Hand-over note: visit to a stocktaking contractor

The contractor counts pallets for dry warehouses and frozen-food stores. People now do it from a lift truck, slowly and in the cold. He wants a warehouse inventory drone that flies itself along the racks and reads labels and radio tags, with no pilot, satellite signal or beacons. He would take 30 a year.

**What it must do**
- Carry 0.22 kg of payload: cameras, lamp and tag reader. The reading kit is already chosen: a camera 29 x 29 x 30 mm with a C-mount lens 31 mm across and 50 mm long, an LED panel 110 x 26 mm, and a flat tag antenna 184 x 18 mm.
- Fly for 0.17 h (10 minutes) on a charge, drawing about 480 W.
- Run on 22.2 V lithium packs, which suit his chargers. His crews travel by air, so a pack may hold no more than 100 Wh.
- Work from -20 to +40 °C, and go from cold store to loading bay and back.
- Take landings at 3 g.
- Brush a rack at 0.5 m/s from any side without its rotors touching anything.
- Show people behind it what state it is in.

**Limits**
- It goes through a 700 mm hatch and onto a van shelf: at most 700 x 700 mm in plan and 450 mm high.
- Take-off mass 2.5 kg.

**Upkeep**
His technicians have hex keys, small spanners and a soldering iron, no workshop. They must be able to change a damaged rotor support or landing gear on site without opening up the electronics.

**Money**
He can pay for about €3,000 of parts and labour per drone, without the reading kit. One-off tooling for the whole product should stay under €3,000, as he may change the layout after the first year.

**Design reasoning**

## What the numbers ask for

A 22.2 V pack of 4.5 Ah holds 99.9 Wh, as much as the crews may carry. At 480 W, 0.17 h takes 82 Wh and leaves 18%. So the pack is settled first, and the rest must hover on 480 W.

I estimate take-off mass at 2.99 kg, above the 2.5 kg asked, and size everything for the higher figure. At 3 g the drone presses down with 2.99 x 9.81 x 3 = 88 N. I let one leg take all of it, because floors aren't flat. The pack alone, at 0.68 kg, pulls 20 N on its tray.

## Four rotors inside a foam hull

Rotors that brush racks need a guard all round. Hoops on the arm ends would send every bump into the arms and motors. A single hull with four wells takes it to the middle of the frame instead, and also houses the electronics.

The hull is 570 mm square, with 250 mm wells 270 mm apart. The 239 mm propellers run 5.5 mm from the walls, at about mid-height of the 78 mm rim. With lens and lamps the drone is 600 mm long. At the 700 mm limit the hull could be 670 mm, with 300 mm wells and slower, thriftier propellers. But its plan grows by (670/570)² = 1.38, which adds about 0.25 kg to a hull of 0.65 kg. Mass is the tighter limit, so the smaller hull stays.

## A hull without a mould

Moulded bead foam would be lightest, but its mould would swallow the tooling budget several times over. The hull is routed from block foam in two set-ups, and one hole is drilled from the side. That foam weighs 150 g/L, and about 8 L of solid rim would weigh 1.2 kg. So the rim is cored from below to 4 mm skins with 4 mm bulkheads, and a 3 mm foam floor, cut by laser, is glued into a rebate to close the box.

Foam holds no thread. Thirteen nylon anchors with brass inserts are glued into pockets, and eight of them hold the hull to the frame.

## Tube arms between two plates

Arms cut in one piece with a base plate would save clamps. Made 25 mm wide and 3 mm thick, such an arm has a section modulus of 37.5 mm³. With the foot 151 mm from the root clamp, 88 N gives 355 MPa, too much for 6061. A 12 x 1.5 mm tube has 116 mm³ and a third less metal: 115 MPa.

The tube is 7075, which yields at about 116 x 500 / 151 = 380 N on one foot. In 6061 that would be about 210 N, and I estimate that a 100 mm drop can reach 250 N.

Two 1.2 mm plates of 6061, cut by laser, hold the arms' roots in milled clamps. A 3 mm pin in a notch at each end of the tube sets the motor upright and at its reach. The bottom plate also has four fingers that carry the hull.

Milled 7075 mounts join motor, arm and leg. The legs are printed in nylon powder, as are the cap, turret, boom, trays and brackets. At 30 drones a year none of these would repay a mould, and printing gives hollow shapes freely. It asks for openings through which the powder can leave.

## Rotor drive

Each rotor must give 7.3 N in hover, at an estimated 7,800 rpm and 0.11 N m. The bought 2812 outrunner is rated at 0.15 N m and peaks at 0.22 N m, for 14.8 N. Four give 59 N, twice the weight. There is no gearing. Two 685 bearings carry the shaft, and full thrust puts only about 17 MPa into the arm.

Shaft power in hover is 4 x 0.11 x 817 rad/s = 360 W. The 480 W then holds if motors and controllers reach about 80%, with 33 W for electronics. Each channel is limited to 14.5 A, so the motors draw at most 58 A. The pack can give 25 x 4.5 = 112 A.

## Where the payload looks

The reading camera sits in a notch in the front rim, under the lamp. The lamp's bent aluminium plate spreads its heat. Six navigation cameras need a view over the hull, so they ride in a turret on a 16 mm mast. The tag antenna lies on a nylon boom that slopes down over the rear rib, away from the metal decks. Green and red lamps face the rear.

The pack hangs below, where it is quick to swap, 25 mm behind the axis to balance the camera and lamp. The centre of mass stays an estimated 5 mm forward, which loads the front rotors about 4% above the average.

## Electronics and leads

The bay between the wells holds the speed controller and, above it, a stack on four columns: power board, flight controller, vision computer, and a top deck with tag reader and sockets. One pattern of holes serves all three decks, so the shop cuts 90 alike. Air enters below and leaves through the cap's rear opening. Before assembly the boards are brushed with acrylic lacquer against dew; sockets, sensors and lenses stay bare.

Rim cables run in grooves under the ribs, closed by the plate's fingers, and end in two plugs on the top deck. The turret has two more. The unfused supply leads pass the plate's edges in a glass-fibre sleeve.

## Assembly and repair

1. Clamp the arms between the plates, then add motors, legs, battery tray and the stack, and plug everything while the frame is open.
2. Fit out the hull, lower it over the frame, screw it on from below and plug it in on top.
3. Add boom, cap and turret, whose collar screw and plugs are reached through the cap's opening. Propellers and pack come last.

To change an arm, take off the pack and the propeller, unscrew the battery tray and let it hang on its leads, untie and unplug the motor's leads, slacken four screws from below and draw the arm out into its well. A leg comes off with three screws.

## Check against the brief

- **Payload 0.22 kg:** met; it is within the mass used for hover, and even another 0.22 kg would make only 31.5 N, against the rotors' 59 N. The reading kit's sizes fit.
- **Size:** met, at 576 x 600 mm of 700 x 700, and 367 mm high of 450.
- **Mass 2.5 kg:** missed by about 0.5 kg. Much of that is the price of a hull without a mould. No cheap change wins it back, so I ask the contractor: can he accept about 3 kg?
- **0.17 h at 480 W:** to be tested, above all in the cold.
- **22.2 V, 100 Wh:** met, at 99.9 Wh.
- **-20 to +40 °C:** to be tested. The pack has no heater and must be warmed before flight. The way from cold store to loading bay is open too: dew can blind the bare lenses and wet the sockets. Which of them need heating or sealing has to be found out.
- **3 g landing:** met by calculation in the arm, at 115 MPa, or 225 MPa with the 110 from its clamps' screws, of the 500 at which it yields; legs and battery tray to be tested. The tray's floor and ribs are 3 mm thick. At 2 mm I would expect 42 MPa in a 100 mm drop, of the 48 that the nylon bears, and a cracked tray could later drop the pack on someone. At 3 mm it is 42 x √(2/3) = 34 MPa, even if the stiffer tray takes a harder jolt. The drop has to be tested in the cold.
- **0.5 m/s bump:** missed until the skins are thicker, and then to be tested. I expect the rim to stay clear of the blades up to about 0.6 m/s, but only 0.4 m/s if the foam is softer than assumed. The skins round the wells must be thicker, so that softer foam also holds 0.5 m/s; how much has to be worked out, and it adds mass. In front the lens stands 27 mm proud of the foam and takes the blow itself; the flood lamp, its driver, the side sensor and, 3 mm proud at the rear, the signal lamps and distance sensors are unguarded too. All of them need a bumper or a recess, which the model lacks so far; the size limit leaves 100 mm of length and 124 mm of width for it.
- **Flight without pilot or beacons:** to be tested.
- **State visible from behind:** met, by two 16 mm lamps.
- **Repair on site:** met for legs. Arms are to be tested: the battery tray must come down first, and its sensor and antenna leads are plugged in inside the hull. Cut to its way, the antenna's would let the tray down by only about 20 mm, too little for a key. So all three have 100 mm to spare, folded loosely in the bay, and the tray comes down about 120 mm and swings clear of the screws. Fuses and both controllers need the hull off.
- **Cost and tooling:** not costed. Parts and labour, and the tooling, must each be added up against their €3,000. Routing, laser cutting, printing, sawn tube and one deck pattern serve both aims.

One more weak spot: an arm with its motor should ring near 95 Hz. That is below the 130 Hz of hover, but the rotors pass it as they spin up. How hard the arm then shakes has to be measured before release; if it is too hard, the rotors must be balanced more finely, as a somewhat stiffer tube would ring nearer to hover.

## Blades still too near

The model that follows doesn't have the thicker skins yet. They hold up its release, because a broken blade could fall on people. So does the tray's drop test in the cold, because a loose pack could too, and so does the measurement of the arms' shaking.

design.py (build123d, millimetres) builds the pieces and their assembly, and ends with product, the parts list, where each made piece names the folder of its shop programs. Its other words: bodies: what moves as one, the first standing still; joins: how the copies of a body hold; joints: a tree, each at 0 in the pose drawn; cables: drawn only; order: each copy with the way it comes from, and how far; show: about six seconds of the product at work; yearly: how many are made in a year; spec: the ratings, loads, sizes and flows of such a product; drives: what moves each axis; tools: tool points with their payload; balances: it walks, flies, swims or balances. Part 1 of 3:

FILE: design.py
"""Warehouse inventory drone: four rotors in the wells of a foam hull, on a tube frame.

The lamp and the reading camera face +y (front), the indicator board -y (rear).
"""

import math

from build123d import *


# ---- Hull; its heights count from the underside
HULL_W, HULL_R, HULL_H, RIM_H = 570, 95, 184, 78
Z_BELLY = 70
CROWN_W = 234  # across the rib tops
LAND_IN = 28  # the corners are flat from this far inside the rim
ROTOR_XY, WELL_D = 135, 250
SCOOP_Y, SCOOP_R = -47, 170  # the hollow sweep of the rear rib
SCORE_Z, SCORE_H, SCORE_DEEP, SCORE_ANGLE = 54, 4, 3, 56  # a groove across each corner
NOTCH_W, NOTCH_H, NOTCH_Y, NOTCH_R = 118, 58, 245, 10
NICHE_W, NICHE_H, NICHE_Y, NICHE_FRONT = 44, 80, 205, 273  # room behind and over the reading camera
PANEL_POCKET_W, PANEL_POCKET_H, PANEL_POCKET_DEEP, PANEL_POCKET_R = 81, 51, 14, 6.5
BAY_HALF, BAY_STEP, BAY_R = 82, 105, 10  # electronics bay
UPPER_BAY, UPPER_BAY_Z = (90, 41, 108), 82  # to its side, rear and front
ARM_SLOT_W, ARM_SLOT_H = 19, 21
DUCT_W, DUCT_H, SIDE_DUCT_L, SENSOR_HOLE = 9, 22, 190, 8  # cable grooves under the ribs, and the way to the side sensor
GAUGE_Y, GAUGE_HOLE = 232, 6
ANCHOR_L, ANCHOR_W, ANCHOR_H, ANCHOR_WALL, GLUE_GAP = 20, 16, 8, 1.2, 0.1
ANCHOR_AT = (96, 160)  # along each rib
LAMP_ANCHOR, BOOM_ANCHOR = (38, 267), (0, -219)
# Bead foam of 30 to 45 g/L would stay solid; the stock foam weighs 150 g/L, so the rim is a closed box, cored from below and shut by a glued floor
SKIN = 4  # the rim takes 160 N, a bump at 0.6 m/s, before a well's wall meets the blades, but only 0.4 m/s in softer foam: still too thin round the wells
WEB, WEB_AT = 4, 68  # bulkheads from each well to the rim, away from where the two come nearest
FLOOR_T, FLOOR_LEDGE, FLOOR_R = 3, 1.5, 8.5  # the floor lies in a rebate, on the skins' ledges and the webs
CORE_STEPS = [(66, 8.2), (74, 8.2), (80, 8.2), (86, 8.2), (91, 8.2), (99, 9.5), (107, 9.5)]  # depth, corner radius
CORE_RELIEF = 0.1  # each deeper step stands back, so that the cutter's shank clears the wall
RIB_CORE_L, RIB_CORE_W, RIB_CORE_H = ANCHOR_AT[1] - ANCHOR_AT[0] - ANCHOR_L - 2 * SKIN, 13, 70
SLOPE = (HULL_H - RIM_H) / ((HULL_W - CROWN_W) / 2)
LAND_H = RIM_H + LAND_IN * SLOPE
SCOOP_END = SCOOP_Y - math.sqrt(SCOOP_R**2 - (SCOOP_R - HULL_H + RIM_H) ** 2)
WELLS = [(ROTOR_XY, ROTOR_XY), (ROTOR_XY, -ROTOR_XY), (-ROTOR_XY, -ROTOR_XY), (-ROTOR_XY, ROTOR_XY)]
ARM_ANGLES = (45, -45, -135, 135)
RIB_ANGLES = (0, 90, 180, 270)
FACE = HULL_W / 2
Z_CROWN = Z_BELLY + HULL_H

# ---- Holes for screws, heat-set inserts and clinch nuts
M3_CLEAR, M2_5_CLEAR, M2_CLEAR, M3_INSERT, M2_INSERT, M3_CLINCH = 3.4, 2.9, 2.4, 4, 3, 4.2

PLATE_T, PLATE_REACH, PLATE_FLAT, PLATE_R = 1.2, 57, 30, 2.5
BOTTOM_WINDOW, TOP_VENT, TOP_WINDOW, TOP_WINDOW_AT = 58, 28, 20, 38
FINGER_W, FINGER_L, FRONT_FINGER_L, FINGER_ROOT_L = 12, 167, 228, 110
VENT_AT, VENT_D = 68, 22  # air and cables pass the fingers' roots
TIE_AT, TIE_PITCH, TIE_W, TIE_T = (-66, -16), 9.8, 2.5, 1  # relieves the supply leads
LEAD_D = 3.6
LEAD_SLEEVE_T, LEAD_SLEEVE_L, LEAD_SLEEVE_Y = 0.8, 20, -18.5  # keeps the unfused leads off the two edges of the plate that they cross
# An arm yields under 385 N on its foot, and the four take a flat drop of 200 mm. With its motor it rings near 95 Hz, well under the rotor's 130 Hz in hover.
TUBE_D, TUBE_WALL, ARM_L = 12, 1.5, 139
# The clamps' screws take 0.6 N m: about 110 MPa in the tube's wall and in the web over it, under half of what either bears.
CLAMP_W, CLAMP_T, CLAMP_H, CLAMP_GAP, CLAMP_PITCH = 25, 6, 8, 0.5, 19  # CLAMP_H: from the tube's axis
ROOT_CLAMPS, ROOT_WAIST, ROOT_WINDOW, ROOT_R = (35, 52), 15.5, 8, 3.5  # its two pairs of screws along the arm
# A pin in a notch at each end of the tube sets the motor upright and at its reach.
PIN_D, PIN_L, PIN_HOLE, KEY_W, KEY_AT = 3, 8, 2.98, 3.05, 4  # KEY_AT: from the tube's end
MOTOR_PLUG_AT, MOTOR_PLUG, MOTOR_PLUG_PITCH = 110, (13, 5, 10), 3.5  # MR30, tied on the arm in the open well
STACK = 30.5  # the standard 30.5 mm square of drone controllers
MOTOR_R = ROTOR_XY * math.sqrt(2)
MOUNT_BACK, MOUNT_STEP, MOUNT_NOSE, MOUNT_NOSE_W, MOUNT_PAD, MOUNT_BORE = -40, -20, 26, 8, 3, 11  # from the motor's axis
MOUNT_CLAMPS, LEG_SCREW_BACK, LEG_SCREW_NOSE = (-37, -23), -30, 21
ARM_FROM = MOTOR_R + MOUNT_STEP - ARM_L
ROOT_AT, ROOT_PITCH = sum(ROOT_CLAMPS) / 2, ROOT_CLAMPS[1] - ROOT_CLAMPS[0]
ROOT_PIN, MOUNT_PIN = ARM_FROM + KEY_AT - ROOT_AT, MOUNT_STEP - KEY_AT
Z_ARM = Z_BELLY + CLAMP_H
Z_TOP_PLATE = Z_ARM + CLAMP_H
Z_LEADS = Z_BELLY - PLATE_T - LEAD_SLEEVE_T - LEAD_D / 2
Z_MOTOR_PLUG = Z_ARM + (TUBE_D + MOTOR_PLUG[1]) / 2

# ---- Legs: height above the floor, inner and outer edge from the motor's axis, width
LEG_ROWS = [(3, 11, 20, 9), (14, 8.5, 21, 11), (25, 5.5, 22, 13), (36, 2, 23, 15), (46, -3, 24, 17.5), (54, -9, 24.5, 20), (60, -17, 25, 23), (64, -25, 25, 25), (68, -37, 25, 27)]
LEG_HOLLOW = [(12, 10.5, 19, 7), (34, 4.5, 21, 11), (52, -5, 22.5, 16), (62, -16, 23, 20), (71, -32, 23, 23)]
LEG_FLANGE_T, LEG_FLANGE_W, LEG_FLANGE_BACK = 3, 28, -44
FOOT_D, FOOT_H = 8, 3

# ---- Motor 2812 and propeller
MOTOR_D, MOTOR_H, MOTOR_BASE_T, MOTOR_PCD = 35, 30, 5, 19  # four M3 on the standard 19 mm circle
STATOR_D, STATOR_H, STATOR_Z, STATOR_BORE, SLOTS, POLES = 28, 12, 9.5, 13.5, 12, 14
AIR_GAP, MAGNET_T, TOOTH_W = 0.3, 2, 2.2
SHAFT_D, SHAFT_TOP, THREAD_FROM = 5, 47, 36
BEARING_D, BEARING_H, BEARING_Z = 11, 5, (2.5, 16.5)  # size 685
PROP_D, PROP_HUB_D, PROP_HUB_H = 239, 14, 8
BLADE = [(4, 10, 4, 22), (16, 16, 3.4, 28), (32, 26, 2.6, 27), (52, 29, 2, 21), (75, 24, 1.6, 15), (98, 17, 1.2, 12), (113, 11, 0.9, 10), (PROP_D / 2, 4, 0.6, 10)]  # radius, chord, thickness, pitch angle
Z_MOTOR = Z_BELLY + MOUNT_PAD
Z_PROP = Z_MOTOR + MOTOR_H

# ---- Electronics stack
DECK_L, DECK_W, DECK_T, DECK_R, BOARD_T = 100, 68, 1, 5, 1.6
POST_SHORT, POST_LONG, POST_AF, POST_STUD = 30, 75, 5.5, 6
POST_X, POST_Y = (ROOT_CLAMPS[1] + CLAMP_PITCH / 2) / math.sqrt(2), (ROOT_CLAMPS[1] - CLAMP_PITCH / 2) / math.sqrt(2)
ESC_W, SPACER_H, FC_W = 46, 8, 38
DAMPER_D, DAMPER_H, GEL_D, GEL_H, GEL_Z = 8, 12, 5, 5.5, 1.5  # on four gel waists the flight controller rings under 50 Hz
COMPUTER_L, COMPUTER_W, COMPUTER_HOLES, COMPUTER_FEET = 80, 50, (72, 42), 6
MODULE_X, MODULE_W, MODULE_L, MODULE_H = 39, 18, 30, 5  # radio, receiver and tag reader
DECK_WINDOW_X, DECK_WINDOW, DECK_VENT = 25, (8, 26), 26
# The frame's harness ends in sockets on the top deck: the hull's two plugs go in before the cap is on, the turret's two through the cap's opening.
RIM_PLUG, RIM_PLUG_AT = (18, 7, 10), (-10, 26)
USB_PLUG, USB_TONGUE, CAMERA_PLUG_AT, TURRET_PLUG_AT = (12, 6, 14), (8.3, 2.5, 6.5), (18, 26), (18, -27)  # the standard USB-C
SOCKET_WALL, SOCKET_FLANGE, SOCKET_FLANGE_T = 0.5, 1.5, 1
PLUG_GRIP = 0.04
FLEX_ANTENNA, FIN_T, FIN_W, FIN_H, UPPER_FIN_X, LOWER_FIN_X = (28, 8, 0.4), 1.6, 10, 36, 38, 54  # on nylon fins, clear of the metal
Z_ESC = Z_TOP_PLATE + PLATE_T + SPACER_H
Z_POWER = Z_TOP_PLATE + PLATE_T + POST_SHORT
Z_DECK_1 = Z_POWER + BOARD_T + POST_SHORT
Z_DECK_2 = Z_DECK_1 + DECK_T + POST_SHORT
Z_DECK_3 = Z_DECK_2 + DECK_T + POST_LONG
Z_FC = Z_DECK_1 + DECK_T + DAMPER_H
Z_COMPUTER = Z_DECK_2 + DECK_T + COMPUTER_FEET
Z_ROOF = Z_DECK_3 + DECK_T
BATTERY_PADS, WIRE_HOLE = [(-44, -16), (-44, -5)], 3.75  # plus, minus on the power board
DRIVE_SOCKET_X, DRIVE_PIN_Y, DRIVE_PIN_HOLE = 3, 15 - DECK_W / 2, 2.7  # the XT60 on its rear edge
POWER_SOCKETS = {"rim": -27, "controller": -9, "computer": 27}  # x along its front edge

# ---- Cap, mast and turret
CAP_H, CAP_TOP_W, CAP_WALL, CAP_SIDE_WALL = 61, 64, 1.5, 1.2
CAP_DOOR_W, CAP_DOOR_H = 55, 44
CAP_SCREW_X, CAP_HUMP_W, CAP_HUMP = 103, 20, [(116, 0), (104, 17), (88, 32), (78, 34), (60, 34), (60, 0)]
CAP_BOSS_D, CAP_BOSS_FLOOR = 9, 4
CAP_SLIT_W, CAP_SLIT_L = 1.2, 22
MAST_D, MAST_WALL, MAST_Y, MAST_L, MAST_PLAY, CABLE_BORE = 16, 1, 6, 56.5, 0.2, 13
MAST_WINDOW, MAST_WINDOW_Z = (15, 8), 30  # the turret's leads leave toward the cap's opening
COLLAR_D, COLLAR_H, COLLAR_BASE, COLLAR_BASE_T, COLLAR_SCREW = 22, 20, 39, 3, (14.5, 14)
COLLAR_RELIEF_D, COLLAR_RELIEF_H = MAST_D + 2 * MAST_PLAY, 4  # under its jaws the collar can't open, and stands clear of the mast
TURRET_W, TURRET_L, TURRET_H, TURRET_WALL, LID_T, TURRET_Y = 57, 52, 47.5, 1.8, 1.5, 12
TURRET_FACE, TURRET_EAR = 40, (7, 3.5, 3)  # width of its front and rear faces; an ear under each side face
NECK_D, NECK_H = 21, 16
EYE_D, EYE_Z, EYE_HOLES, EYE_BOARD, EYE_BOARD_Y = 14, 27, 34, 38, 5.5  # M12 lens on a standard 38 mm camera board
IR_W, IR_H, IR_Z = 10, 7, 9
SIDE_EYE_D, SIDE_EYE_FRONT_Z, SIDE_EYE_REAR_Z = 9, 23, 36
LID_SCREW_X = 24
PINHOLE_D, PINHOLE_AT = 1.5, 8.5  # beside the oval windows, and over and under the side lenses
USB_HUB, USB_HUB_X, USB_HUB_PORTS, USB_HUB_PORT_H = (14, 28, 1), 14.5, [(-0.5, 0), (-2.5, 10), (-2.5, -10)], 4  # two on the turret's floor
Z_TURRET = Z_ROOF + COLLAR_BASE_T + MAST_L
SIDE_EYES = [
    Pos(sx * (TURRET_W + TURRET_FACE) / 4, sy * TURRET_L / 4, z) * Rot(0, 0, (sx < 0) * 180 + sx * sy * math.degrees(math.atan2(TURRET_W - TURRET_FACE, TURRET_L)) - 90)
    for sy, z in ((1, SIDE_EYE_FRONT_Z), (-1, SIDE_EYE_REAR_Z)) for sx in (1, -1)
]  # on the side faces, y outward

# ---- Boom
BOOM_W, BOOM_T, BOOM_L, BOOM_ANGLE, BOOM_WALL, ANTENNA_T = 18, 13, 184, 39, 1, 1
BOOM_HEAD, BOOM_MOUTH = (-66, 283), (13, 9, 7)  # y, z of its upper end; width, height and depth of the opening in its lower end
BOOM_SCREW, BOOM_TONGUE_T, BOOM_SOLE_T = (5, -27), 4, 2.5

# ---- Front: lamp and reading camera
LAMP_W, LAMP_H, LAMP_T, LAMP_BEND_R, LAMP_FLANGE, LAMP_CORNER_R = 117, 39, 0.8, 1.5, 28, 2
EMITTER, EMITTER_R = (110, 26, 1.5), 5
LAMP_HOLE_D, LAMP_HOLE_PITCH, LAMP_HOLE_ZS = 2, 54, (5, 36)
DRIVER_W, DRIVER_H, DRIVER_AT, DRIVER_SOCKET = 18, 30, (-87, 143), (-4, 11)
CAMERA_W, CAMERA_L, CAMERA_Y, LENS_D, LENS_L = 29, 30, 232, 31, 50
C_MOUNT_D, C_MOUNT_PITCH, C_MOUNT_L = 25.4, 25.4 / 32, 4  # the standard C-mount, 1 inch by 32
LENS_SCREW_L, LENS_SCREWS = 3, [(29, 75), (44, 140)]  # they lock focus and iris: along the lens, degrees from the top
CAMERA_SOCKET_Z = -7  # from its axis
TRAY_W, TRAY_T, TRAY_H, TRAY_PIP_X = 104, 3, 8, 47
WING_L, WING_T, RAIL_H = 12, 4, 6
TRAY_TAIL, TRAY_WALL, TRAY_SCREWS_Y, CAMERA_SCREW = (192, 212), 1.6, (202, 222), (10, 249)
GAUGE_L, GAUGE_W, GAUGE_T, GAUGE_PITCH = 28, 9, 1, 6.5
STRIP_W, STRIP_H, STRIP_ANGLE = 5, 52, 42
Z_LAMP = Z_BELLY + NOTCH_H - LAMP_T
Z_LENS = Z_BELLY + TRAY_H + CAMERA_W / 2

# ---- Rear: indicator board; left: side sensor
PANEL_W, PANEL_H, PANEL_Z, SMALL_BOARD_R = 77, 44, 97, 1
PANEL_SOCKET, PANEL_PLUG_WAY = (0, -17.5), (13, 8)  # on its back; the way for its 10 x 4.2 plug
HOLDER_WINDOW, HOLDER_WINDOW_XS = (12, 24), (-27, -3, 21)
SIGNAL_W, SIGNAL_T, SIGNAL_X = 16, 3, 28
RANGER_X, RANGER_Y, RANGER_SIZE, PANEL_HOLE_PITCH = -3, (9.5, -11.5), (13, 10, 3), 26
SIDE_SENSOR, SIDE_SENSOR_Z = (6, 18, 13), 82

# ---- Battery, its tray and the rangefinder
PACK_W, PACK_L, PACK_H, PACK_R, SLEEVE_T = 49, 135, 42, 3, 2
PACK_Y = -25  # set back to balance the camera, the lamp and the heavier foam in front
SLEEVE_L, SLEEVE_SEAM = 130, 8
PROBE, PROBE_Y = (6, 8, SLEEVE_T), 4  # the thermistor touches the pack through the sleeve's seam
CRADLE_T, CRADLE_DROP, CRADLE_WALL_L, CRADLE_WALL_H, CRADLE_SCREW = 3, 2, 70, 34, (42, 8)
CRADLE_WINDOW, CRADLE_WINDOW_YS = (36, 19), (-12, 12)
CRADLE_RIB_H, CRADLE_RIB_LAP = 7, 7  # a rib beside each slot leads the strap's pull into the side wall
END_STOP_W, END_STOP_H, END_STOP_PLAY = 26, 12, 0.5  # before and behind the pack
STRAP_W, STRAP_T, STRAP_Y = 16, 1, 45
STRAP_SLOT, STRAP_BAR = (2, 17), 4  # closed slots keep the straps on the tray
FINDER_AT, FINDER_BOX, FINDER_EARS, FINDER_WALL, FINDER_LIP = (-37, -34), (15, 24, 12), 32, 1.5, 20
PLUG_AT, PLUG_SWING, PLUG_DIP = (-3, -234, 11), 12, 14
PLUG_W, PLUG_T, PLUG_L, PLUG_PITCH = 16, 8, 13, 7.2  # XT60
Z_CRADLE = Z_BELLY - PLATE_T - CRADLE_DROP - CRADLE_T  # underside of its floor
Z_PACK = Z_CRADLE - SLEEVE_T - PACK_H / 2
Z_FINDER = Z_CRADLE - CRADLE_WALL_H + CRADLE_T  # underside of the lug that carries it

BASE = (Align.CENTER, Align.CENTER, Align.MIN)
HANG = (Align.CENTER, Align.CENTER, Align.MAX)
FLIP = Rot(180, 0, 0)


def turned(point, angle):
    """A point of the plan, turned about the drone's axis."""
    return tuple(Vector(*point).rotate(Axis.Z, angle))[:2]


def corners(x, y):
    return [(x, y), (-x, y), (-x, -y), (x, -y)]


ROOT_HOLES = [turned((r, side * CLAMP_PITCH / 2), a) for a in ARM_ANGLES for r in ROOT_CLAMPS for side in (1, -1)]
POSTS = corners(POST_X, POST_Y)
ROOT_NUTS = [p for p in ROOT_HOLES if abs(abs(p[0]) - POST_X) > 1]
ROOT_CLAMP_HOLES = corners(ROOT_PITCH / 2, CLAMP_PITCH / 2)
STACK_HOLES = corners(STACK / 2, STACK / 2)
ESC_HOLES = [turned(p, 45) for p in STACK_HOLES]
RIB_ANCHORS = [(turned((r, 0), a), a) for a in RIB_ANGLES for r in ANCHOR_AT]
MOTOR_HOLES = [turned((MOTOR_PCD / 2, 0), a) for a in ARM_ANGLES]
MOUNT_CLAMP_HOLES = [(x, side * CLAMP_PITCH / 2) for x in MOUNT_CLAMPS for side in (1, -1)]
LEG_HOLES = [(LEG_SCREW_BACK, side * CLAMP_PITCH / 2) for side in (1, -1)]
PANEL_HOLES = [(RANGER_X + side * PANEL_HOLE_PITCH / 2, y) for y in RANGER_Y for side in (1, -1)]
DRIVE_PINS = [(DRIVE_SOCKET_X + side * PLUG_PITCH / 2, DRIVE_PIN_Y) for side in (-1, 1)]  # minus, plus
EYE_SCREWS = corners(EYE_HOLES / 2, EYE_HOLES / 2)


def pair(x, y):
    return [(x, y), (-x, y)]


# ======================================================================== hull and frame


def bay_outline(side, rear, front):
    """The room between the four wells."""
    with BuildSketch() as bay:
        with Locations((0, (front - rear) / 2)):
            Rectangle(2 * side, front + rear)
        with Locations(WELLS):
            Circle(WELL_D / 2 + SKIN, mode=Mode.SUBTRACT)
        fillet(bay.vertices(), BAY_R)
    return bay.sketch


def scoop_y(z):
    """Where the rear sweep reaches a height."""
    return SCOOP_END + math.sqrt(SCOOP_R**2 - (SCOOP_R + RIM_H - z) ** 2)


def rim_room(grow, inset=0):
    """The plan inside the rim's skins, less grow all round; inset keeps it further from the outer face."""
    edge, inset = SKIN + grow, max(SKIN + grow, inset)
    with BuildSketch() as room:
        RectangleRounded(HULL_W - 2 * inset, HULL_W - 2 * inset, HULL_R - inset)
        with Locations(WELLS):
            Circle(WELL_D / 2 + edge, mode=Mode.SUBTRACT)
        middle = 2 * (ANCHOR_AT[1] + ANCHOR_L / 2 + edge)
        Rectangle(middle, middle, mode=Mode.SUBTRACT)
        with Locations((0, FACE)):
            Rectangle(NOTCH_W + 2 * edge, 2 * (FACE - NOTCH_Y + edge), mode=Mode.SUBTRACT)
        with Locations((0, -FACE)):
            Rectangle(PANEL_POCKET_W + 2 * edge, 2 * (PANEL_POCKET_DEEP + edge), mode=Mode.SUBTRACT)
    return room.sketch


def core_outlines(step):
    """Pockets under the rim and the ribs' ends, wherever a skin remains round and over them."""
    depth, radius = CORE_STEPS[step]
    grow, roof = step * CORE_RELIEF + radius, depth + SKIN
    room = rim_room(grow, (roof - RIM_H) / SLOPE + radius)
    with BuildSketch() as spines:
        add(room)
        with Locations((WEB_AT, WEB_AT), (-WEB_AT, -WEB_AT)):
            Rectangle(2 * HULL_W, WEB + 2 * grow, mode=Mode.SUBTRACT)
            Rectangle(WEB + 2 * grow, 2 * HULL_W, mode=Mode.SUBTRACT)
        with Locations(score_places()):  # a full skin stays behind each corner groove
            Rectangle(2 * (SCORE_DEEP + SKIN + grow), HULL_R, mode=Mode.SUBTRACT)
        if roof > RIM_H - ANCHOR_H:  # and under the boom's anchor
            Rectangle(ANCHOR_L + 2 * (SKIN + grow), ANCHOR_W / 2 + SKIN + grow - BOOM_ANCHOR[1], align=(Align.CENTER, Align.MAX), mode=Mode.SUBTRACT)
        if roof > RIM_H:
            with Locations((0, -FACE)):
                Rectangle(HULL_W, 2 * (FACE + scoop_y(roof) + radius), mode=Mode.SUBTRACT)
    return Sketch([offset(spine, radius).face() for spine in spines.faces() if spine.area > 2 * radius])


def floor_outline(gap):
    """Runs round the rim from one side of the camera's notch to the other."""
    grow = FLOOR_R - FLOOR_LEDGE
    room = rim_room(grow)
    with BuildSketch() as spine:
        add(room)
        Rectangle(NOTCH_W, FACE, align=(Align.CENTER, Align.MIN), mode=Mode.SUBTRACT)
    return offset(spine.face(), FLOOR_R - gap)


def score_places():
    """The middle of each corner groove on the rim, x outward."""
    centre = FACE - HULL_R
    return [Pos(sx * centre, sy * centre) * Rot(0, 0, math.degrees(math.atan2(sy * math.sin(math.radians(SCORE_ANGLE)), sx * math.cos(math.radians(SCORE_ANGLE))))) * Pos(HULL_R, 0)
            for sx, sy in corners(1, 1)]


def make_hull():
    lower_bay, upper_bay = bay_outline(BAY_HALF, BAY_HALF, BAY_HALF), bay_outline(*UPPER_BAY)
    cores = [(core_outlines(step), depth) for step, (depth, _) in enumerate(CORE_STEPS)] + [(floor_outline(0), FLOOR_T)]
    pocket = (ANCHOR_L + 2 * GLUE_GAP, ANCHOR_W + 2 * GLUE_GAP)
    with BuildPart() as hull:
        # pyramid, of which the four ribs remain
        with BuildSketch(Plane.XY.offset(LAND_H)):
            Rectangle(HULL_W - 2 * LAND_IN, HULL_W - 2 * LAND_IN)
        with BuildSketch(Plane.XY.offset(HULL_H)):
            Rectangle(CROWN_W, CROWN_W)
        loft()
        with Locations(corners(ROTOR_XY + FACE / 2, ROTOR_XY + FACE / 2)):
            Box(FACE, FACE, HULL_H, align=BASE, mode=Mode.SUBTRACT)
        # rim and its bevel
        with BuildSketch(Plane.XY.offset(RIM_H)):
            RectangleRounded(HULL_W, HULL_W, HULL_R)
        with BuildSketch(Plane.XY.offset(LAND_H)):
            RectangleRounded(HULL_W - 2 * LAND_IN, HULL_W - 2 * LAND_IN, HULL_R - LAND_IN)
        loft(ruled=True)
        with BuildSketch():
            RectangleRounded(HULL_W, HULL_W, HULL_R)
        extrude(amount=RIM_H)
        with Locations(WELLS):
            Cylinder(WELL_D / 2, HULL_H, align=BASE, mode=Mode.SUBTRACT)
        # rear scoop
        with BuildSketch(Plane.YZ):
            with BuildLine():
                Polyline((SCOOP_END, RIM_H), (-HULL_W, RIM_H), (-HULL_W, HULL_H), (SCOOP_Y, HULL_H))
                RadiusArc((SCOOP_Y, HULL_H), (SCOOP_END, RIM_H), SCOOP_R)
            make_face()
        extrude(amount=HULL_W, both=True, mode=Mode.SUBTRACT)
        with Locations([place * Pos(0, 0, SCORE_Z) for place in score_places()]):
            Box(2 * SCORE_DEEP, HULL_R, SCORE_H, align=BASE, mode=Mode.SUBTRACT)
        # cores, bay, arm slots and cable grooves
        for outlines, depth in cores:
            extrude(outlines, depth, dir=(0, 0, 1), mode=Mode.SUBTRACT)
        extrude(lower_bay, BAY_STEP, mode=Mode.SUBTRACT)
        extrude(Pos(0, 0, UPPER_BAY_Z) * upper_bay, HULL_H, mode=Mode.SUBTRACT)
        with BuildSketch():
            with PolarLocations(sum(ANCHOR_AT) / 2, 4):
                SlotOverall(RIB_CORE_L, RIB_CORE_W)
        extrude(amount=RIB_CORE_H, mode=Mode.SUBTRACT)
        with Locations(Rot(0, 0, 45), Rot(0, 0, -45)):
            Box(2 * MOTOR_R, ARM_SLOT_W, ARM_SLOT_H, align=BASE, mode=Mode.SUBTRACT)
        Box(DUCT_W, HULL_W, DUCT_H, align=BASE, mode=Mode.SUBTRACT)
        Box(SIDE_DUCT_L, DUCT_W, DUCT_H, align=(Align.MAX, Align.CENTER, Align.MIN), mode=Mode.SUBTRACT)
        with Locations((-FACE, 0, SIDE_SENSOR_Z - Z_BELLY)):
            Cylinder(SENSOR_HOLE / 2, 4 * SKIN, rotation=(0, 90, 0), mode=Mode.SUBTRACT)
        # notch for the reading camera, pocket for the indicator board
        for width, back, height, radius in ((NOTCH_W, NOTCH_Y, NOTCH_H, NOTCH_R), (PANEL_POCKET_W, PANEL_POCKET_DEEP - FACE, PANEL_POCKET_H, PANEL_POCKET_R)):
            with BuildSketch():
                with Locations((0, back + math.copysign(HULL_R / 2, back))):
                    RectangleRounded(width, HULL_R, radius)
            extrude(amount=height, mode=Mode.SUBTRACT)
        with BuildSketch():
            with Locations((0, (NICHE_Y + NICHE_FRONT) / 2)):
                RectangleRounded(NICHE_W, NICHE_FRONT - NICHE_Y, NOTCH_R)
        extrude(amount=NICHE_H, mode=Mode.SUBTRACT)
        with Locations((0, GAUGE_Y)):
            Cylinder(GAUGE_HOLE / 2, HULL_H, align=BASE, mode=Mode.SUBTRACT)
        # pockets for the anchors
        with BuildSketch():
            with Locations([Location(at, angle) for at, angle in RIB_ANCHORS]):
                SlotOverall(*pocket)
        with BuildSketch(Plane.XY.offset(NOTCH_H)):
            with Locations(pair(*LAMP_ANCHOR)):
                SlotOverall(*pocket)
        with BuildSketch(Plane.XY.offset(RIM_H - ANCHOR_H)):
            with Locations(BOOM_ANCHOR):
                SlotOverall(*pocket)
        with BuildSketch(Plane.XY.offset(HULL_H - ANCHOR_H)):
            with Locations(pair(CAP_SCREW_X, 0)):
                SlotOverall(*pocket)
        extrude(amount=ANCHOR_H, mode=Mode.SUBTRACT)
    return hull.part


def make_hull_floor():
    outline = floor_outline(GLUE_GAP)
    with BuildPart() as floor:
        extrude(outline, FLOOR_T, dir=(0, 0, 1))
    return floor.part


def make_anchor():
    """Glued into the foam; the screw comes from z = 0."""
    with BuildPart() as anchor:
        with BuildSketch():
            SlotOverall(ANCHOR_L, ANCHOR_W)
            Circle(M3_INSERT / 2, mode=Mode.SUBTRACT)
        extrude(amount=ANCHOR_H)
        chamfer(anchor.faces().sort_by(Axis.Z)[-1].outer_wire().edges(), 0.5)
        with BuildSketch(Plane.XY.offset(2)):  # cored from the glued side
            SlotOverall(ANCHOR_L - 2 * ANCHOR_WALL, ANCHOR_W - 2 * ANCHOR_WALL)
            Circle(M3_INSERT, mode=Mode.SUBTRACT)
            Rectangle(ANCHOR_L, ANCHOR_WALL, mode=Mode.SUBTRACT)
        extrude(amount=ANCHOR_H, mode=Mode.SUBTRACT)
    return anchor.part


PLATE_CORNERS = [turned((PLATE_REACH, side * PLATE_FLAT / 2), a) for a in sorted(ARM_ANGLES) for side in (-1, 1)]
BOTTOM_HOLES = ROOT_HOLES + [at for at, _ in RIB_ANCHORS] + [(0, y) for y in TRAY_SCREWS_Y]
TIE_HOLES = [(TIE_AT[0] + side * TIE_PITCH / 2, TIE_AT[1]) for side in (1, -1)]


def make_bottom_plate():
    """Its four fingers carry the hull and close the cable grooves."""
    root_x, root_y = turned((PLATE_REACH, -PLATE_FLAT / 2), 45)
    points = []
    for angle in RIB_ANGLES:
        side = [(root_x, root_y), (FINGER_ROOT_L, FINGER_W / 2), (FRONT_FINGER_L if angle == 90 else FINGER_L, FINGER_W / 2)]
        points += [turned(p, angle) for p in [(x, -y) for x, y in side] + side[::-1]]
    with BuildPart() as plate:
        with BuildSketch() as outline:
            Polygon(*points, align=None)
            fillet(outline.vertices(), PLATE_R)
            Circle(BOTTOM_WINDOW / 2, mode=Mode.SUBTRACT)
            with PolarLocations(VENT_AT, 4):
                Circle(VENT_D / 2, mode=Mode.SUBTRACT)
        extrude(amount=PLATE_T)
        with Locations(BOTTOM_HOLES + TIE_HOLES):
            Hole(M3_CLEAR / 2)
        with Locations(corners(*CRADLE_SCREW)):
            Hole(M3_CLINCH / 2)
    return plate.part


def make_top_plate():
    with BuildPart() as plate:
        with BuildSketch() as outline:
            Polygon(*PLATE_CORNERS, align=None)
            fillet(outline.vertices(), PLATE_R)
            Circle(TOP_VENT / 2, mode=Mode.SUBTRACT)
            with PolarLocations(TOP_WINDOW_AT, 4):
                Circle(TOP_WINDOW / 2, mode=Mode.SUBTRACT)
        extrude(amount=PLATE_T)
        with Locations(POSTS + ESC_HOLES):
            Hole(M3_CLEAR / 2)
        with Locations(ROOT_NUTS):
            Hole(M3_CLINCH / 2)
    return plate.part


DECK_SMALL_HOLES = corners(COMPUTER_HOLES[0] / 2, COMPUTER_HOLES[1] / 2)
USB_SOCKETS = [CAMERA_PLUG_AT] + pair(*TURRET_PLUG_AT)


def make_deck():
    """One pattern serves flight controller, computer, mast foot, boom and sockets. It spreads the heat of radio and tag reader."""
    with BuildPart() as deck:
        with BuildSketch():
            RectangleRounded(DECK_L, DECK_W, DECK_R)
            Circle(DECK_VENT / 2, mode=Mode.SUBTRACT)
            with Locations(pair(DECK_WINDOW_X, 0)):
                SlotOverall(DECK_WINDOW[1], DECK_WINDOW[0], rotation=90, mode=Mode.SUBTRACT)
            for (width, thickness, _), places in ((RIM_PLUG, [RIM_PLUG_AT]), (USB_PLUG, USB_SOCKETS)):
                with Locations(places):
                    RectangleRounded(width + 2 * (SOCKET_WALL + GLUE_GAP), thickness + 2 * (SOCKET_WALL + GLUE_GAP), 1, mode=Mode.SUBTRACT)
        extrude(amount=DECK_T)
        with Locations(POSTS + STACK_HOLES):
            Hole(M3_CLEAR / 2)
        with Locations(pair(*BOOM_SCREW)):
            Hole(M3_CLINCH / 2)
        with Locations(DECK_SMALL_HOLES):
            Hole(M2_5_CLEAR / 2)
    return deck.part


def tube(outside, bore, length):
    with BuildPart() as part:
        with BuildSketch():
            Circle(outside / 2)
            Circle(bore / 2, mode=Mode.SUBTRACT)
        extrude(amount=length)
    return part.part


def notched_tube(outside, wall, length):
    """Along z, with a key notch in the -y wall at each end."""
    stock = tube(outside, outside - 2 * wall, length)
    with BuildPart() as part:
        add(stock)
        with BuildSketch(Plane.XZ):
            with Locations((0, 0), (0, length)):
                SlotCenterToCenter(2 * KEY_AT, KEY_W, rotation=90)
        extrude(amount=outside, mode=Mode.SUBTRACT)
    return part.part


def make_arm():
    """With the root screws slackened from below, it pulls out into its well."""
    return notched_tube(TUBE_D, TUBE_WALL, ARM_L)


def make_mast():
    """Its notches sit on keys in the collar and the turret's neck, so the cameras go back at one heading."""
    stock = notched_tube(MAST_D, MAST_WALL, MAST_L)
    with BuildPart() as mast:
        add(stock)
        with BuildSketch(Plane.XZ):
            with Locations((0, MAST_WINDOW_Z)):
                SlotOverall(*MAST_WINDOW, rotation=90)
        extrude(amount=MAST_D, mode=Mode.SUBTRACT)
    return mast.part


def make_root_clamp():
    """One of a pair between the frame's plates. Back on z = 0; the tube lies along x."""
    with BuildPart() as half:
        with BuildSketch():
            Rectangle(ROOT_PITCH + CLAMP_T, CLAMP_W)
            with GridLocations(0, ROOT_WAIST + CLAMP_W, 1, 2):
                RectangleRounded(ROOT_PITCH - CLAMP_T, CLAMP_W, ROOT_R, mode=Mode.SUBTRACT)
        extrude(amount=CLAMP_H - CLAMP_GAP / 2)
        with Locations((0, 0, CLAMP_H)):
            Cylinder(TUBE_D / 2, ROOT_PITCH + CLAMP_T, rotation=(0, 90, 0), mode=Mode.SUBTRACT)
        Hole(ROOT_WINDOW / 2)
        with Locations(ROOT_CLAMP_HOLES):
            Hole(M3_CLEAR / 2)
        with Locations((ROOT_PIN, 0)):
            Hole(PIN_HOLE / 2)
    return half.part


def make_clamp_half():
    """Back on z = 0; the tube lies along x."""
    with BuildPart() as half:
        Box(CLAMP_T, CLAMP_W, CLAMP_H - CLAMP_GAP / 2, align=BASE)
        with Locations((0, 0, CLAMP_H)):
            Cylinder(TUBE_D / 2, CLAMP_T, rotation=(0, 90, 0), mode=Mode.SUBTRACT)
        with GridLocations(0, CLAMP_PITCH, 1, 2):
            Hole(M3_CLEAR / 2)
    return half.part


def make_motor_mount():
    """Motor pad and the lower half of the arm's clamp; origin under the motor's axis."""
    with BuildPart() as mount:
        with BuildSketch() as pad:
            side = [(MOUNT_BACK, CLAMP_W / 2), (MOTOR_PCD / 2, CLAMP_W / 2), (MOUNT_NOSE, MOUNT_NOSE_W / 2)]
            Polygon(*[(x, -y) for x, y in side], *side[::-1], align=None)
            fillet(pad.vertices().filter_by_position(Axis.X, 0, MOUNT_NOSE), MOUNT_NOSE_W / 2)
        extrude(amount=MOUNT_PAD)
        with Locations((MOUNT_BACK, 0)):
            Box(MOUNT_STEP - MOUNT_BACK, CLAMP_W, CLAMP_H - CLAMP_GAP / 2, align=(Align.MIN, Align.CENTER, Align.MIN))
        with Locations((MOUNT_STEP, 0, CLAMP_H)):
            Cylinder(TUBE_D / 2, MOUNT_STEP - MOUNT_BACK, rotation=(0, 90, 0), align=HANG, mode=Mode.SUBTRACT)
            Sphere(TUBE_D / 2, rotation=(0, 90, 0), mode=Mode.SUBTRACT)
        Hole(MOUNT_BORE / 2)
        with Locations(MOTOR_HOLES + [(LEG_SCREW_NOSE, 0)]):
            Hole(M3_CLEAR / 2)
        with Locations(MOUNT_CLAMP_HOLES + LEG_HOLES):
            Hole(3 / 2)  # tapped M3
        with Locations((MOUNT_PIN, 0)):
            Hole(PIN_HOLE / 2)
    return mount.part


def make_leg():
    """Origin on the floor under the motor's axis, x outward."""
    with BuildPart() as leg:
        for rows, mode in ((LEG_ROWS, Mode.ADD), (LEG_HOLLOW, Mode.SUBTRACT)):
            for z, inner, outer, width in rows:
                with BuildSketch(Plane.XY.offset(z)):
                    with Locations(((inner + outer) / 2, 0)):
                        Ellipse((outer - inner) / 2, width / 2)
            loft(mode=mode)
            if mode == Mode.ADD:
                with BuildSketch(Plane.XY.offset(Z_BELLY)):
                    with Locations(((MOUNT_NOSE + LEG_FLANGE_BACK) / 2, 0)):
                        SlotOverall(MOUNT_NOSE - LEG_FLANGE_BACK, LEG_FLANGE_W)
                extrude(amount=-LEG_FLANGE_T)
        with Locations((LEG_SCREW_NOSE, 0, Z_BELLY)):
            with Locations((-0.5, 0)):
                Cylinder(M3_INSERT - 0.2, 10, align=HANG)
            Hole(M3_INSERT / 2, 8)
        with Locations((0, 0, Z_BELLY)):
            Hole(MOTOR_PCD / 2 + 3.3, 2)  # clears the heads of the motor screws
            with Locations(LEG_HOLES):
                Hole(M3_CLEAR / 2, LEG_FLANGE_T)
                with Locations((0, 0, -LEG_FLANGE_T)):
                    Cylinder(3.2, 8, align=HANG, mode=Mode.SUBTRACT)  # seats for the heads
    return leg.part


# ======================================================================== cap, turret, boom


def cap_body(wall, side_wall):
    """The cap's outer body, or with walls the room inside it."""
    lean = (CROWN_W - CAP_TOP_W) / 2 / CAP_H
    inset = wall * math.hypot(1, lean)
    with BuildPart() as body:
        for z in (-wall, CAP_H - wall):
            with BuildSketch(Plane.XY.offset(z)):
                side = CROWN_W - 2 * (lean * z + inset)
                Rectangle(side, side)
        loft()
        for angle in RIB_ANGLES[:3]:  # a hump on each side rib and on the front one
            with BuildSketch(Plane.XZ.rotated((0, 0, angle))):
                Polygon(*CAP_HUMP, align=None)
                if side_wall:
                    offset(amount=-side_wall)
            extrude(amount=CAP_HUMP_W / 2 - side_wall, both=True)
        with Locations(WELLS):
            Cylinder(WELL_D / 2 + side_wall, 4 * CAP_H, mode=Mode.SUBTRACT)
        split(bisect_by=Plane.XZ.offset(-SCOOP_Y - side_wall), keep=Keep.BOTTOM)
    return body.part


def make_cap():
    outside, room = cap_body(0, 0), cap_body(CAP_WALL, CAP_SIDE_WALL)
    with BuildPart() as cap:
        add(outside)
        add(room, mode=Mode.SUBTRACT)
        with Locations(pair(CAP_SCREW_X, 0)):
            Cylinder(CAP_BOSS_D / 2, CAP_H, align=BASE)
            Box(CAP_WALL, CAP_TOP_W, CAP_H, align=BASE)  # a web ties each boss to the walls
        add(outside, mode=Mode.INTERSECT)
        with Locations(pair(CAP_SCREW_X, 0)):
            Hole(M3_CLEAR / 2)
            with Locations((0, 0, CAP_BOSS_FLOOR)):
                Cylinder(3.3, CAP_H, align=BASE, mode=Mode.SUBTRACT)
        with Locations((0, SCOOP_Y)):
            Box(CAP_DOOR_W, 4 * CAP_WALL, CAP_DOOR_H, align=BASE, mode=Mode.SUBTRACT)
        with Locations((0, MAST_Y, CAP_H)):
            Hole(NECK_D / 2 + 1, 2 * CAP_WALL)
        with Locations((0, CAP_TOP_W / 2, CAP_H)):
            Box(CAP_SLIT_W, CAP_SLIT_L, CAP_H, align=(Align.CENTER, Align.MIN, Align.MAX), mode=Mode.SUBTRACT)
    return cap.part


def mast_key():
    """A round-nosed rib in the mast's seat, both ways from z = 0."""
    with BuildPart() as key:
        with BuildSketch(Plane.XZ.offset(CABLE_BORE / 2)):
            SlotCenterToCenter(2 * KEY_AT - 1, PIN_D, rotation=90)
        extrude(amount=3)
    return key.part


def make_mast_foot():
    """A slit collar, whose screw is reached through the cap's opening, and a fin for the radio's antenna."""
    screw_x, screw_z = COLLAR_SCREW
    key = split(mast_key(), Plane.XY, Keep.TOP)
    with BuildPart() as foot:
        with BuildSketch():
            RectangleRounded(COLLAR_BASE, COLLAR_BASE, 4)
        extrude(amount=COLLAR_BASE_T)
        with Locations(STACK_HOLES):
            Hole(M3_CLEAR / 2)
        with Locations((0, MAST_Y)):
            Cylinder(COLLAR_D / 2, COLLAR_H, align=BASE)
            with Locations((screw_x - 2, 1, COLLAR_H)):
                Box(13, 11, 2 * (COLLAR_H - screw_z), align=HANG)
            Hole(CABLE_BORE / 2)
            with Locations((0, 0, COLLAR_H)):
                CounterSinkHole(MAST_D / 2, MAST_D / 2 + 0.6, COLLAR_H - COLLAR_BASE_T, 90)
                Box(COLLAR_BASE, 1.5, COLLAR_H - 6, align=(Align.MIN, Align.CENTER, Align.MAX), mode=Mode.SUBTRACT)
            with Locations((0, 0, 6)):
                Box(COLLAR_D, 2 * COLLAR_D, 1, align=(Align.MIN, Align.CENTER, Align.MIN), mode=Mode.SUBTRACT)
            with Locations(Pos(screw_x, 0, screw_z) * Rot(90, 0, 0)):
                Cylinder(M3_CLEAR / 2, 6, align=BASE, mode=Mode.SUBTRACT)
                Cylinder(M3_INSERT / 2, 7, align=HANG, mode=Mode.SUBTRACT)
            with Locations((0, 0, COLLAR_BASE_T)):
                Cylinder(COLLAR_RELIEF_D / 2, COLLAR_RELIEF_H, align=BASE, mode=Mode.SUBTRACT)
                add(key)
        with Locations((UPPER_FIN_X + FIN_T, 0)):
            for length, height in ((FIN_T, FIN_H), (UPPER_FIN_X + FIN_T - COLLAR_BASE / 2, COLLAR_BASE_T)):
                Box(length, FIN_W, height, align=(Align.MAX, Align.CENTER, Align.MIN))
    return foot.part


def turret_outline(inset):
    with BuildSketch() as outline:
        half = [(TURRET_FACE / 2, -TURRET_L / 2), (TURRET_W / 2, 0), (TURRET_FACE / 2, TURRET_L / 2)]
        Polygon(*half, *[(-x, y) for x, y in reversed(half)], align=None)
        if inset:
            offset(amount=-inset)
        else:
            fillet(outline.vertices(), 1.5)
    return outline.sketch


def teardrop(place, d):
    """A lens hole with a pointed roof, in the wall at place (y outward)."""
    with BuildSketch(Plane(place * Rot(90, 0, 0))) as hole:
        Circle(d / 2)
        Polygon((0, 0), (d / 2 * math.sin(math.radians(38)), d / 2 * math.cos(math.radians(38))), (0, d / 2 / math.cos(math.radians(38))),
                (-d / 2 * math.sin(math.radians(38)), d / 2 * math.cos(math.radians(38))), align=None)
    return hole.sketch


MAIN_EYES = [Rot(0, 0, a) * Pos(0, TURRET_L / 2, EYE_Z) for a in (0, 180)]


def make_turret():
    outside, inside, key = turret_outline(0), turret_outline(TURRET_WALL), split(mast_key(), Plane.XY, Keep.BOTTOM)
    lens_holes = [teardrop(p, EYE_D + 0.5) for p in MAIN_EYES] + [teardrop(p, SIDE_EYE_D + 0.5) for p in SIDE_EYES]
    with BuildPart() as turret:
        extrude(outside, TURRET_H)
        extrude(Pos(0, 0, TURRET_WALL) * inside, TURRET_H, mode=Mode.SUBTRACT)
        for hole in lens_holes:
            extrude(hole, 2 * TURRET_WALL, both=True, mode=Mode.SUBTRACT)
        for eye in MAIN_EYES:
            with BuildSketch(Plane(eye * Rot(90, 0, 0))):
                with Locations((0, IR_Z - EYE_Z)):
                    SlotOverall(IR_W + 2 * GLUE_GAP, IR_H + 2 * GLUE_GAP)
            extrude(amount=TURRET_WALL, mode=Mode.SUBTRACT)
            for radius, mode in ((M2_CLEAR, Mode.ADD), (M2_CLEAR / 2, Mode.SUBTRACT)):  # pillars for the camera
                with BuildSketch(Plane(eye * Rot(90, 0, 0))):
                    with Locations(EYE_SCREWS):
                        Circle(radius)
                extrude(amount=TURRET_L / 2 - EYE_BOARD_Y, mode=mode)
        wide, out, high = TURRET_EAR
        for eye in SIDE_EYES:
            with BuildSketch(Plane(Pos(0, 0, -eye.position.Z) * eye * Plane.YZ.location)):
                Polygon((-1, 0), (out, 0), (out, high / 2), (0, 2 * high), (-1, 2 * high), align=None)
            extrude(amount=wide / 2, both=True)
            with Locations(eye * Pos(0, out / 2, -eye.position.Z)):
                Cylinder(PINHOLE_D / 2, 2 * high, align=BASE, mode=Mode.SUBTRACT)
        for side in (PINHOLE_AT, -PINHOLE_AT):
            with Locations([eye * Pos(side, 0, IR_Z - EYE_Z) for eye in MAIN_EYES] + [eye * Pos(0, 0, side) for eye in SIDE_EYES]):
                Cylinder(PINHOLE_D / 2, 2 * TURRET_WALL + 0.2, rotation=(90, 0, 0), mode=Mode.SUBTRACT)
        with Locations([(x, y, TURRET_H) for x, y in pair(LID_SCREW_X, 0)]):
            Cylinder(2.9, 8, align=HANG)
            Hole(0.85, 7)
        with Locations((0, MAST_Y - TURRET_Y)):
            Cylinder(NECK_D / 2, NECK_H, align=HANG)
            Hole(CABLE_BORE / 2, TURRET_WALL + 1)
            with Locations(Pos(0, 0, -NECK_H) * FLIP):
                CounterSinkHole((MAST_D + MAST_PLAY) / 2, MAST_D / 2 + 0.6, NECK_H, 90)
            add(key)
    return turret.part


def make_turret_lid():
    outside, lip, lip_inside = turret_outline(0), turret_outline(TURRET_WALL + 0.25), turret_outline(TURRET_WALL + 1.5)
    with BuildPart() as lid:
        extrude(lip, -1)
        extrude(lip_inside, -1, mode=Mode.SUBTRACT)
        with Locations(pair(LID_SCREW_X, 0)):
            Box(8, 9, 1, align=HANG, mode=Mode.SUBTRACT)
        extrude(outside, LID_T)
        chamfer(lid.faces().sort_by(Axis.Z)[-1].edges(), 0.5)
        with Locations(pair(LID_SCREW_X, 0)):
            Hole(1.25)
    return lid.part


BOOM_TOP = Pos(0, BOOM_HEAD[0], BOOM_HEAD[1]) * Rot(BOOM_ANGLE, 0, 0)  # the boom runs along its -y


def make_boom():
    """A channel under the tag antenna, with a tongue on the top deck and a sole on the rim; origin on that deck."""
    top = Pos(0, 0, -Z_ROOF) * BOOM_TOP

    def side(along, down):
        return tuple((top * Pos(0, -along, -down)).position)[1:]

    tip, foot_z, tongue_end = side(BOOM_L, 0), Z_BELLY + RIM_H - Z_ROOF, BOOM_SCREW[1] + 5
    with BuildPart() as boom:
        with BuildSketch(Plane.YZ):
            Polygon(side(0, 0), tip, (tip[0], foot_z), (SCOOP_END + 1, foot_z), side(BOOM_L - 4, BOOM_T), side(16, BOOM_T), (SCOOP_Y - 6, 0),
                    (tongue_end, 0), (tongue_end, BOOM_TONGUE_T), (SCOOP_Y + 3, BOOM_TONGUE_T), side(0, BOOM_T), align=None)
        extrude(amount=BOOM_W / 2, both=True)
        with BuildSketch(Plane.XY.offset(foot_z)):
            with Locations((0, BOOM_ANCHOR[1] - ANCHOR_W / 2)):
                Rectangle(BOOM_W, SCOOP_END - BOOM_ANCHOR[1] + ANCHOR_W / 2, align=(Align.CENTER, Align.MIN))
            with Locations(BOOM_ANCHOR):
                SlotOverall(M3_CLEAR + 2, M3_CLEAR, rotation=90, mode=Mode.SUBTRACT)
        extrude(amount=BOOM_SOLE_T)
        with Locations(top * Pos(0, -BOOM_L / 2, 0)):
            Box(BOOM_W - 2 * BOOM_WALL, BOOM_L - 6, BOOM_T - BOOM_WALL, align=HANG, mode=Mode.SUBTRACT)
        with Locations(top * Pos(0, 0, -5) * Rot(90, 0, 0)):
            Cylinder(2, 8, mode=Mode.SUBTRACT)  # for the antenna's lead
        with Locations((0, tip[0], tip[1] - 3)):
            Box(BOOM_MOUTH[0], 2 * BOOM_MOUTH[2], BOOM_MOUTH[1], align=HANG, mode=Mode.SUBTRACT)
        with Locations([(x, y, BOOM_TONGUE_T) for x, y in pair(*BOOM_SCREW)]):
            Hole(M3_CLEAR / 2, BOOM_TONGUE_T)
    return boom.part


# ======================================================================== fittings of the rim

LAMP_HOLES = [(k * LAMP_HOLE_PITCH, z) for z in LAMP_HOLE_ZS for k in (-1, 0, 1)]


def make_lamp_plate():
    """Heat spreader of the flood lamp; origin under the flange, on the rim's face."""
    front = LAMP_BEND_R + LAMP_T
    with BuildPart() as plate:
        with BuildSketch(Plane.YZ) as profile:
            Polygon((-LAMP_FLANGE, 0), (front, 0), (front, LAMP_H), (LAMP_BEND_R, LAMP_H), (LAMP_BEND_R, LAMP_T), (-LAMP_FLANGE, LAMP_T), align=None)
            fillet(profile.vertices().sort_by_distance((front, 0))[0], front)
            fillet(profile.vertices().sort_by_distance((LAMP_BEND_R, LAMP_T))[0], LAMP_BEND_R)
        extrude(amount=LAMP_W / 2, both=True)
        fillet(plate.edges().filter_by(Axis.Y).group_by(Axis.Z)[-1] + plate.edges().filter_by(Axis.Z).group_by(Axis.Y)[0], LAMP_CORNER_R)
        with Locations(pair(LAMP_ANCHOR[0], LAMP_ANCHOR[1] - FACE)):
            Hole(M3_CLEAR / 2)
        with Locations([Pos(x, front, z) * Rot(-90, 0, 0) for x, z in LAMP_HOLES]):
            Hole(LAMP_HOLE_D / 2, 2 * LAMP_T)
    return plate.part

def make_camera_tray():
    """Its tail lies between the two front wells; origin on the hull's underside, on the drone's axis."""
    width, lens_y, front = NICHE_W - 1, CAMERA_Y + CAMERA_L, FACE + 1
    forward = (Align.CENTER, Align.MIN, Align.MAX)
    with BuildPart() as tray:
        for wall, height, mode in ((0, TRAY_H, Mode.ADD), (TRAY_WALL, TRAY_H - TRAY_WALL, Mode.SUBTRACT)):
            with BuildSketch():
                with Locations((0, sum(TRAY_TAIL) / 2)):
                    Rectangle(TRAY_W, TRAY_TAIL[1] - TRAY_TAIL[0] - 2 * wall)
                with Locations(WELLS):
                    Circle(WELL_D / 2 + SKIN + GLUE_GAP + wall, mode=Mode.SUBTRACT)
            extrude(amount=height, mode=mode)
        with Locations((0, TRAY_TAIL[1], TRAY_H)):
            Box(width, front - TRAY_TAIL[1], RAIL_H, align=forward)
        with Locations((0, front - WING_L, TRAY_H)):
            Box(TRAY_W, WING_L, WING_T, align=forward)
        for y, length, top in ((TRAY_TAIL[1], front, TRAY_H - TRAY_T), (TRAY_TAIL[1], CAMERA_Y + 8 - TRAY_TAIL[1], TRAY_H), (lens_y, front, TRAY_H)):
            with Locations((0, y, top)):  # two rails remain, and the camera's seat between them
                Box(LENS_D + 3, length, TRAY_H, align=forward, mode=Mode.SUBTRACT)
        with Locations((0, TRAY_TAIL[0], TRAY_H)):
            Box(2 * M3_INSERT, CAMERA_Y + 9 - TRAY_TAIL[0], TRAY_H, align=forward)
        with Locations([(x, y, TRAY_H) for x, y in pair(TRAY_PIP_X, front - 5)]):
            Cylinder(2, 3, align=BASE)
        with Locations([(0, y) for y in TRAY_SCREWS_Y]):
            Hole(M3_INSERT / 2)
        with Locations(pair(*CAMERA_SCREW)):
            Hole(M3_CLEAR / 2)
    return tray.part


def make_indicator_holder():
    """In the indicator board's frame: x right, y up, the board's back on z = 0."""
    deep, width, low = PANEL_POCKET_DEEP - BOARD_T, PANEL_POCKET_W - 2 * GLUE_GAP, Z_BELLY - PANEL_Z
    with BuildPart() as holder:
        with BuildSketch(Plane.XZ.offset(-low)) as plan:
            with Locations((0, -deep)):
                Rectangle(width, PANEL_POCKET_DEEP, align=(Align.CENTER, Align.MIN))
            fillet(plan.vertices().group_by(Axis.Y)[0], PANEL_POCKET_R)
        extrude(amount=-PANEL_POCKET_H)
        Box(PANEL_W + 0.6, PANEL_H + 0.6, BOARD_T, align=BASE, mode=Mode.SUBTRACT)
        Box(PANEL_W - 4, PANEL_H - 1, deep - 1.5, align=HANG, mode=Mode.SUBTRACT)
        with BuildSketch():
            with Locations(PANEL_SOCKET):
                RectangleRounded(*PANEL_PLUG_WAY, 1)
            with Locations([(x, 2) for x in HOLDER_WINDOW_XS]):
                RectangleRounded(*HOLDER_WINDOW, 3)
            with Locations((0, low + 2.75)):  # the sill is hollow
                Rectangle(PANEL_W - 10, 3)
        extrude(amount=-deep, mode=Mode.SUBTRACT)
        with Locations(PANEL_HOLES):
            Cylinder(3, deep - 1, align=HANG)
            Hole(M2_INSERT / 2, 6)
    return holder.part


def bare_board(width, height, radius, *holes):
    """holes: (diameter, places)"""
    with BuildPart() as board:
        with BuildSketch():
            RectangleRounded(width, height, radius)
        extrude(amount=BOARD_T)
        for d, places in holes:
            with Locations(places):
                Hole(d / 2)
    return board.part


def make_power_board():
    return bare_board(DECK_L, DECK_W, DECK_R, (3.2, POSTS), (WIRE_HOLE, BATTERY_PADS), (DRIVE_PIN_HOLE, DRIVE_PINS))


def make_indicator_board():
    return bare_board(PANEL_W, PANEL_H, SMALL_BOARD_R, (2.2, PANEL_HOLES))


def make_lamp_driver():
    return bare_board(DRIVER_W, DRIVER_H, SMALL_BOARD_R)


# ======================================================================== under the hull

SLEEVE_W, SLEEVE_H = PACK_W + 2 * SLEEVE_T, PACK_H + 2 * SLEEVE_T
FINDER_SCREWS = [(FINDER_AT[0], FINDER_AT[1] + side * FINDER_EARS / 2) for side in (1, -1)]


def make_battery_tray():
    """Origin on the underside of its floor, on the drone's axis."""
    inner, end, lug_z = SLEEVE_W / 2 + 0.2, PACK_L / 2 + END_STOP_PLAY, Z_FINDER - Z_CRADLE
    ears, bar, wall_end = (2 * CRADLE_SCREW[0] + 10, 2 * CRADLE_SCREW[1] + 9, 4), SLEEVE_W / 2 + STRAP_SLOT[0], CRADLE_WALL_L / 2
    with BuildPart() as tray:
        with BuildSketch():
            RectangleRounded(*ears)
            Rectangle(LOWER_FIN_X, FIN_W, align=(Align.MIN, Align.CENTER))
            with Locations((0, PACK_Y)):
                Rectangle(END_STOP_W, 2 * (end + CRADLE_T))
                Rectangle(2 * (inner + CRADLE_T), CRADLE_WALL_L)
                with GridLocations(0, 2 * STRAP_Y, 1, 2):
                    RectangleRounded(SLEEVE_W + 2 * (STRAP_SLOT[0] + STRAP_BAR), STRAP_SLOT[1] + 2 * STRAP_BAR, 3)
                    with GridLocations(SLEEVE_W + STRAP_SLOT[0], 0, 2, 1):
                        Rectangle(*STRAP_SLOT, mode=Mode.SUBTRACT)
                with Locations([(0, y) for y in CRADLE_WINDOW_YS]):
                    RectangleRounded(*CRADLE_WINDOW, 5, mode=Mode.SUBTRACT)
            with Locations((0, PROBE_Y)):
                Circle(1.5, mode=Mode.SUBTRACT)
        extrude(amount=CRADLE_T)
        with BuildSketch(Plane.YZ.shift_origin((0, PACK_Y, 0))):  # end stops, with a lead-in
            Polygon((end, 0), (end, 2 - END_STOP_H), (end + 1, -END_STOP_H), (end + CRADLE_T, -END_STOP_H), (end + CRADLE_T, 0), align=None)
            mirror(about=Plane.YZ)
        extrude(amount=END_STOP_W / 2, both=True)
        with Locations((0, -ANCHOR_AT[0])):  # a way to the hull's screw
            Hole(4)
        with Locations((LOWER_FIN_X - FIN_T / 2, 0)):  # fin for the receiver's antenna, and its gusset
            Box(FIN_T, FIN_W, FIN_H, align=HANG)
        with BuildSketch(Plane.XZ):
            Polygon((inner, 0), (inner, -FIN_W), (LOWER_FIN_X - FIN_W, -FIN_W), (LOWER_FIN_X, -FIN_H), (LOWER_FIN_X, 0), align=None)
        extrude(amount=FIN_T / 2, both=True)
        for x in (inner, -inner - CRADLE_T):
            with BuildSketch(Plane.YZ.offset(x)):
                with Locations((PACK_Y, 0)):
                    Rectangle(CRADLE_WALL_L, CRADLE_WALL_H - CRADLE_T, align=(Align.CENTER, Align.MAX))
            extrude(amount=CRADLE_T)
        for x in (bar, -bar - CRADLE_T):
            with BuildSketch(Plane.YZ.shift_origin((0, PACK_Y, 0)).offset(x)):  # ribs under the straps' bars
                Polygon((wall_end - 2 * CRADLE_RIB_LAP, 0), (wall_end - CRADLE_RIB_LAP, -CRADLE_RIB_H), (wall_end + CRADLE_T, -CRADLE_RIB_H), (STRAP_Y + STRAP_SLOT[1] / 2 + CRADLE_T, 0), align=None)
                mirror(about=Plane.YZ)
            extrude(amount=CRADLE_T)
        with BuildSketch(Plane.XY.offset(lug_z)):  # lug for the rangefinder
            with Locations((FINDER_AT[0] + 0.5, FINDER_AT[1])):
                RectangleRounded(FINDER_BOX[0] + 2, FINDER_EARS + 8, 2)
            with Locations(FINDER_AT):
                Circle(2.5, mode=Mode.SUBTRACT)
            with Locations(FINDER_SCREWS):
                Circle(M2_INSERT / 2, mode=Mode.SUBTRACT)
        extrude(amount=5)
        with BuildSketch(Plane.XY.offset(CRADLE_T)):  # the ears lie flat on the frame's plate
            RectangleRounded(*ears)
            Rectangle(2 * bar, CRADLE_WALL_L, mode=Mode.SUBTRACT)
        extrude(amount=CRADLE_DROP)
        with Locations(corners(*CRADLE_SCREW)):
            Hole(M3_CLEAR / 2, 2 * CRADLE_T + CRADLE_DROP)
    return tray.part


def make_rangefinder_bracket():
    """Hangs from z = 0."""
    width, length, height = FINDER_BOX
    with BuildPart() as bracket:
        with BuildSketch():
            SlotOverall(FINDER_EARS + 8, 9, rotation=90)
        extrude(amount=-2)
        with BuildSketch():
            RectangleRounded(width, length, 1.5)
        extrude(amount=-height)
        with BuildSketch(Plane.XY.offset(-height)):  # its sole runs forward, with a way for the driver
            with Locations((0, FINDER_LIP / 2)):
                RectangleRounded(width, length + FINDER_LIP, 1.5)
            with Locations((0, FINDER_EARS / 2)):
                Circle(3, mode=Mode.SUBTRACT)
        extrude(amount=FINDER_WALL)
        Box(width - 2 * FINDER_WALL, length - 2 * FINDER_WALL, height - FINDER_WALL, align=HANG, mode=Mode.SUBTRACT)
        with BuildSketch():
            SlotOverall(17, 8, rotation=90)
            with GridLocations(0, FINDER_EARS, 1, 2):
                Circle(M2_CLEAR / 2)
        extrude(amount=-height, mode=Mode.SUBTRACT)
    return bracket.part
